**Kick-off memo: 3U blank panel for 19-inch racks**

Data-centre customers leave gaps in their racks. Hot exhaust air comes back through them to the cold aisle, and hands can reach live equipment. We need a light grey (RAL 7035) blank panel that closes three free units.

**It must fit**
- EIA-310 / IEC 60297: front 482.6 mm wide and 132.55 mm high, in a space of 133.35 mm. Neighbouring fronts stop 0.4 mm short of the unit lines.
- Posts 450 mm apart. Their 9.5 mm square holes are 465.1 mm apart across the rack, 38.1 and 95.25 mm above the bottom of the space. The spacing across can be 2 mm out.
- Every rack comes with M6 cage nuts, screws and washers, which we may use.
- Cables cross 12 mm behind the front faces of the posts. Nothing may touch them, even while the panel is pushed.

**It must do**
- Take a 100 N push of the hand in the middle, giving no more than 4 mm and keeping no more than 0.5 mm of lasting bend.
- Let no 3 mm rod through, edges included.
- Bond any metal that can be touched to plated posts at under 0.1 ohm, with no separate lead.
- Be changed by one person with no tool beyond a cross-head screwdriver, with the rack running and no neighbour moved. Mass under 1 kg.
- Last in a dry, air-conditioned room.

**Business**
- 4,000 a year, at a works cost of €7 or less, packed.
- Our own sheet-metal shop makes it. There is no money for a die or mould that serves only this panel, and the welders are fully booked.

## Design

## What a hand and a rack ask of a thin plate

The rack fixes the outline and the screw positions. What remains is a plate that spans 450 mm between posts, weighs under 1 kg and survives a push.

The worst case is 100 N in the middle with slack screws, so that the ears turn freely on the post edges. The bending moment is 100 × 450 / 4 = 11,250 N·mm. Tight screws relieve the middle but load the ends.

## Stiff enough without weight

**1. Fold the long edges instead of using thick plate.**
- Flat 1.2 mm steel would see 354 MPa, far past the yield of mild sheet.
- Flat 3 mm steel bows about 3.1 mm, but weighs 482.6 × 132.55 × 3 × 7.85 / 1,000,000 = 1.5 kg.
- Flat 4 mm aluminium just passes, at 3.8 mm and 0.69 kg. At rough sheet prices it takes about €3 of the €7, against under €1 for steel.
- A rib fixed behind a flat sheet needs welding or more parts.

A flange folded back along the top and bottom makes a shallow channel from one piece of steel.

**2. DC01 cold-rolled steel, 1.2 mm.** It folds well, and it is cheap. With flanges to a total depth of 9 mm, the section has a second moment of area of about 453 mm⁴, and the flange edge lies 7.92 mm from the neutral axis. Stress there is 11,250 × 7.92 / 453 = about 197 MPa with slack screws. DC01 usually yields near 200 MPa, though a soft sheet can yield at 140. In 1.0 mm sheet the same sum gives 234 MPa. Sheet of 1.5 mm would bring it to about 159 MPa, but needs a quarter more steel. I take 1.2 mm and accept a thin margin, and slight yielding if a soft sheet meets slack screws.

**3. Total depth 9 mm.** The flanges reach 9 − 1.2 = 7.8 mm behind the post faces. The push moves them back by 100 × 450³ / (48 × 205,000 × 453) = 2.0 mm, to 9.8 mm, which keeps them off the cables at 12 mm. A 15 mm channel would be much stiffer, but would stand 13.8 mm behind the posts before anyone touched it.

## Getting the flanges between the posts

**4. Flanges 444.5 mm long.** They should run as near to the posts as they can, because the strip between flange and post is flat sheet. Centred, they clear each post by (450 − 444.5) / 2 = 2.75 mm. The slots let the panel move 2.5 mm sideways, so 0.25 mm remains before coating, with the cage nuts centred in their holes. Flanges of 446 mm would strike a post within that travel.

With tight screws the flat strip carries the end moment. If the ears were held quite rigidly, it would see 5,625 N·mm on a section modulus of 30.6 mm³, or 184 MPa. The strip's own flexing lowers this.

**5. Four small notches.** Each flange must fold while the ears beside it stay flat, so a notch separates them at each end. Every notch is also a hole beside the neighbour, so it should be small. It is 1.5 mm wide, still more than the sheet's thickness, and 2.5 mm deep with a round end. Where two of these panels meet, their notches line up. If the cage nuts give 0.4 mm each way, notches 2 mm wide would pass a 3.2 mm rod there; these stop at 2.9 mm.

**6. A tight bend, 0.8 mm inside.** The bend then takes up 0.8 + 1.2 = 2.0 mm from the edge, and the notch reaches 0.5 mm past it. Air bending gives a radius of about 0.16 of the die opening, so a 5 mm die gives 0.8 mm. An 8 mm die gives 1.3 mm and would need 3 mm notches for the same margin. The price is force: 1.42 × 340 × 1.2² × 444.5 / 5 = about 62 kN a bend.

## Screws that find their holes

**7. Use the rack's own screws.** Spring clips would save the screwdriver, but they are parts to buy, and they press less firmly for the earth bond.

**8. Four slots, 11 × 6.6 mm, on centres of 465.1 × 57.15 mm.** An M6 screw has 2.5 mm of play each way across and 0.3 mm up and down, before coating. Slots 8 mm wide would let two of these panels in a long row stand 0.8 + 2 × 1 = 2.8 mm apart, and then even a notch no wider than the sheet's 1.2 mm would pass √(1.2² + 2.8²) = 3.05 mm. Round 6.6 mm holes would take up only 0.6 mm of spacing error between two posts, and the brief asks for 2 mm. There is 3.25 mm of steel between slot and panel end.

## Earth through a painted panel

**9. Powder coat, with the whole back of each ear left bare.** The coat is fine-textured and antistatic, in RAL 7035. Its resistance is far above 0.1 ohm, so the bond needs steel free of powder, pressed onto the post by the four screws. Each bare land is 19 mm wide and runs the full height. With the cage nuts centred, the post's inner edge stays at least 222.5 mm from the panel's centre wherever the panel sits in its slots, and the land starts at 222.3 mm. No rim of powder then holds the ear off the post.

## Making 4,000 a year without its own tools

- **Stock:** 2000 × 1000 mm sheet holds 26 flat blanks of about 482.6 × 146.5 mm, and 91% of it becomes panel. The bends run across the rolling direction, which suits the tight radius.
- **Cutting:** laser. A blanking die is ruled out by the budget, and with only four slots and no formed features a turret punch has little to add. Slots first, then the outline with its notches. Ear corners are eased to R0.6 and flange corners to R2.
- **Deburring:** the burr stays at the rear, inside the bends, where it would cut the fingers that hold the ears. It must be brushed off every edge before folding, which adds a pass to the works cost.
- **Folding:** two 90° air bends in the 5 mm die. The slots are over 30 mm from the bends, so they keep their shape.
- **Finishing:** degrease, phosphate and dry. Put a 19 mm strip of oven tape on the back of each ear, hang the panel by a slot, coat, cure and pull the tape. The flat ears leave nothing in the tape's way.
- **Bought in:** sheet, powder and tape. No hardware.

## Closing the gap in the rack

1. Clip four cage nuts into the posts.
2. Offer the panel up from the front, flanges between the posts, until the ears meet them.
3. Start four screws with their washers.
4. Even out the gaps above and below, then tighten.

To remove it, undo the screws and draw the panel 8 mm straight forward.

## Check against the brief

| Target | Verdict |
|---|---|
| Standard front and height | Met: 482.6 × 132.55 mm; even 0.1 mm of coat on each edge leaves it at 132.75 in 133.35 mm |
| Post opening and holes | Met: 0.25 mm clear at the end of the slot travel, before coating; 5 mm of spacing error taken up |
| Clear of cables at 12 mm | Met by calculation: 9.8 mm under the push |
| Gives 4 mm at most under 100 N | To be tested. Estimate: 2 mm with tight screws; with slack ones 2.0 mm plus 0.9 mm of dishing in the face |
| Lasting bend 0.5 mm at most | To be tested. Estimate: 0.15 mm in the softest sheet with slack screws |
| No 3 mm rod passes | To be tested. With the cage nuts centred, two of these panels can stand 0.8 + 2 × 0.3 = 1.4 mm apart. Where their notches line up, beside ear corners eased to R0.6, the largest rod that fits is then √((1.5 + 0.6)² + (1.4 + 0.6)²) − 0.6 = 2.3 mm. The play of the cage nuts can widen the gap further and has to be measured: 0.4 mm each way makes the gap 2.2 mm and the rod 2.9 mm. With more play than that, a 3 mm rod could reach live equipment unless the gaps are set even. That can't be left to the fitter, so the notches or the 6.6 mm slots would then have to be narrowed before release. The fold may tear beside the notches and needs a trial. Beside a neighbour with a plain edge 0.4 mm short of the unit line, the largest rod that fits is 2.1 mm |
| Bond under 0.1 ohm | To be tested on plated posts |
| One person, one screwdriver | Met: it comes straight out and no neighbour moves |
| Mass under 1 kg | Met: 0.66 kg |
| Dry room | Met by the coat and, on the lands, phosphate |
| €7 works cost | Not costed, and the packing isn't chosen yet. Material, every shop pass and the packing have to be priced before release. Steel, one piece, shared tools and no hardware serve it |

**Trade-offs I accept**
- The panel is not for leaning on: I estimate that the channel folds somewhere between 160 and 260 N, still to be tested.
- There is no gasket, so it restricts air and does not seal.
- Painted posts need a toothed washer between ear and post for the bond.
- The bare lands would rust in a damp room.
- There is no handle and the screws are not captive, so the technician presses the panel to the posts with one hand while undoing the last of them.

design.py (build123d, millimetres) builds the pieces and their assembly, and ends with product, the parts list, where each made piece names the folder of its shop programs. Its other words: bodies: what moves as one, the first standing still; order: each copy with the way it comes from, and how far; stands: false if it is held, hung or bolted down; mounted: what a wall, door or bench holds; part_of: the larger machine; yearly: how many are made in a year; spec: the ratings, loads, sizes and flows of such a product; tools: tool points with their payload.

FILE: design.py
"""19-inch rack blank panel, 3U: one folded sheet of powder-coated steel."""
from build123d import *


# Rack face to EIA-310 / IEC 60297
UNIT = 44.45
UNITS = 3
PANEL_GAP = 0.8  # to the neighbour above or below
WIDTH = 482.6
HEIGHT = UNITS * UNIT - PANEL_GAP
SLOT_PITCH_X = 465.1
SLOT_PITCH_Z = 57.15
SLOT_LENGTH = 11  # for the rack's M6 screws
SLOT_WIDTH = 6.6  # close to the screw, so that stacked panels can't stand far apart

# Sheet and rear flanges
THICKNESS = 1.2
DEPTH = 9  # from the face to the flange's edge
BEND_RADIUS = 0.8  # inside; tight, so that the bend ends within the reliefs
FLANGE_LENGTH = 444.5  # passes the 450 opening between the posts
FLANGE_CORNER = 2
EAR_CORNER = 0.6
RELIEF_WIDTH = 1.5  # narrow, to keep a 3 mm rod out where two panels meet
RELIEF_DEPTH = 2.5  # reaches past the bend, so that the ears stay flat
RELIEF_PITCH = FLANGE_LENGTH + RELIEF_WIDTH
OUTER_RADIUS = BEND_RADIUS + THICKNESS

# Earth bond: the whole back of each ear is left bare, and the rack's screws press it onto the post
BOND_WIDTH = 19  # from the panel's end


def make_panel():
    """Origin in the middle of the face; the flanges point to +y, into the rack."""
    with BuildPart() as panel:
        # Face with both ears, cut back where the bends begin
        with BuildSketch(Plane.XZ):
            Rectangle(WIDTH, HEIGHT)
            with GridLocations(0, HEIGHT, 1, 2):
                Rectangle(RELIEF_PITCH, 2 * OUTER_RADIUS, mode=Mode.SUBTRACT)
        extrude(amount=-THICKNESS)

        # Top and bottom flange, folded to the rear
        with BuildSketch(Plane.YZ):
            with Locations((OUTER_RADIUS, HEIGHT / 2 - OUTER_RADIUS)):
                Circle(OUTER_RADIUS)
                Circle(BEND_RADIUS, mode=Mode.SUBTRACT)
                Rectangle(OUTER_RADIUS, OUTER_RADIUS, align=(Align.MAX, Align.MIN), mode=Mode.INTERSECT)
            with Locations((OUTER_RADIUS, HEIGHT / 2)):
                Rectangle(DEPTH - OUTER_RADIUS, THICKNESS, align=(Align.MIN, Align.MAX))
            mirror(about=Plane.XZ)
        extrude(amount=RELIEF_PITCH / 2, both=True)

        # Round-ended bend reliefs and mounting slots
        with BuildSketch(Plane.XZ):
            with GridLocations(RELIEF_PITCH, HEIGHT, 2, 2):
                SlotOverall(2 * RELIEF_DEPTH, RELIEF_WIDTH, rotation=90)
            with GridLocations(SLOT_PITCH_X, SLOT_PITCH_Z, 2, 2):
                SlotOverall(SLOT_LENGTH, SLOT_WIDTH)
        extrude(amount=-DEPTH, mode=Mode.SUBTRACT)

        # Eased corners on ears and flanges
        ear_edges = panel.edges().filter_by(Axis.Y).filter_by_position(Axis.Y, 0, THICKNESS).group_by(Axis.Z)
        fillet(ear_edges[0] + ear_edges[-1], EAR_CORNER)
        fillet(panel.edges().filter_by(Axis.Z).group_by(Axis.Y)[-1], FLANGE_CORNER)
    return panel.part


if __name__ == "__main__":
    panel = make_panel()
    assembly = Compound(children=[
        Location((0, 0, HEIGHT / 2)) * panel,  # Panel-1
    ])

product = {
    "name": f"19-inch rack blank panel, {UNITS}U",
    "yearly": 4000,
    "pieces": {
        # The finish is a fine-textured antistatic powder coat in RAL 7035
        "Panel": {"folder": "panel", "material": "steel DC01", "finish": "#c7cdc9 paint"},
    },
    "bodies": {"panel": ["Panel-1"]},
    "order": [{"put": ["Panel-1"]}],
    "stands": False,
    "mounted": ["Panel-1"],  # only by its ears, under the rack's four M6 screws
    "part_of": "19-inch rack",
    "spec": {
        "size": [WIDTH, DEPTH, HEIGHT],
        "grams": 660,
        "mates": [["Panel-1", f"rack 19 {UNITS}U"]],
        # It has no handle: the rack's screws are undone and it is taken by its ears
        "swap": {"pull": [0, -1, 0], "grip": "Panel-1", "tools": True},
        "loads": [{"on": "Panel-1", "newtons": 100, "way": [0, 1, 0], "at": [0, 0, HEIGHT / 2]}],
    },
}
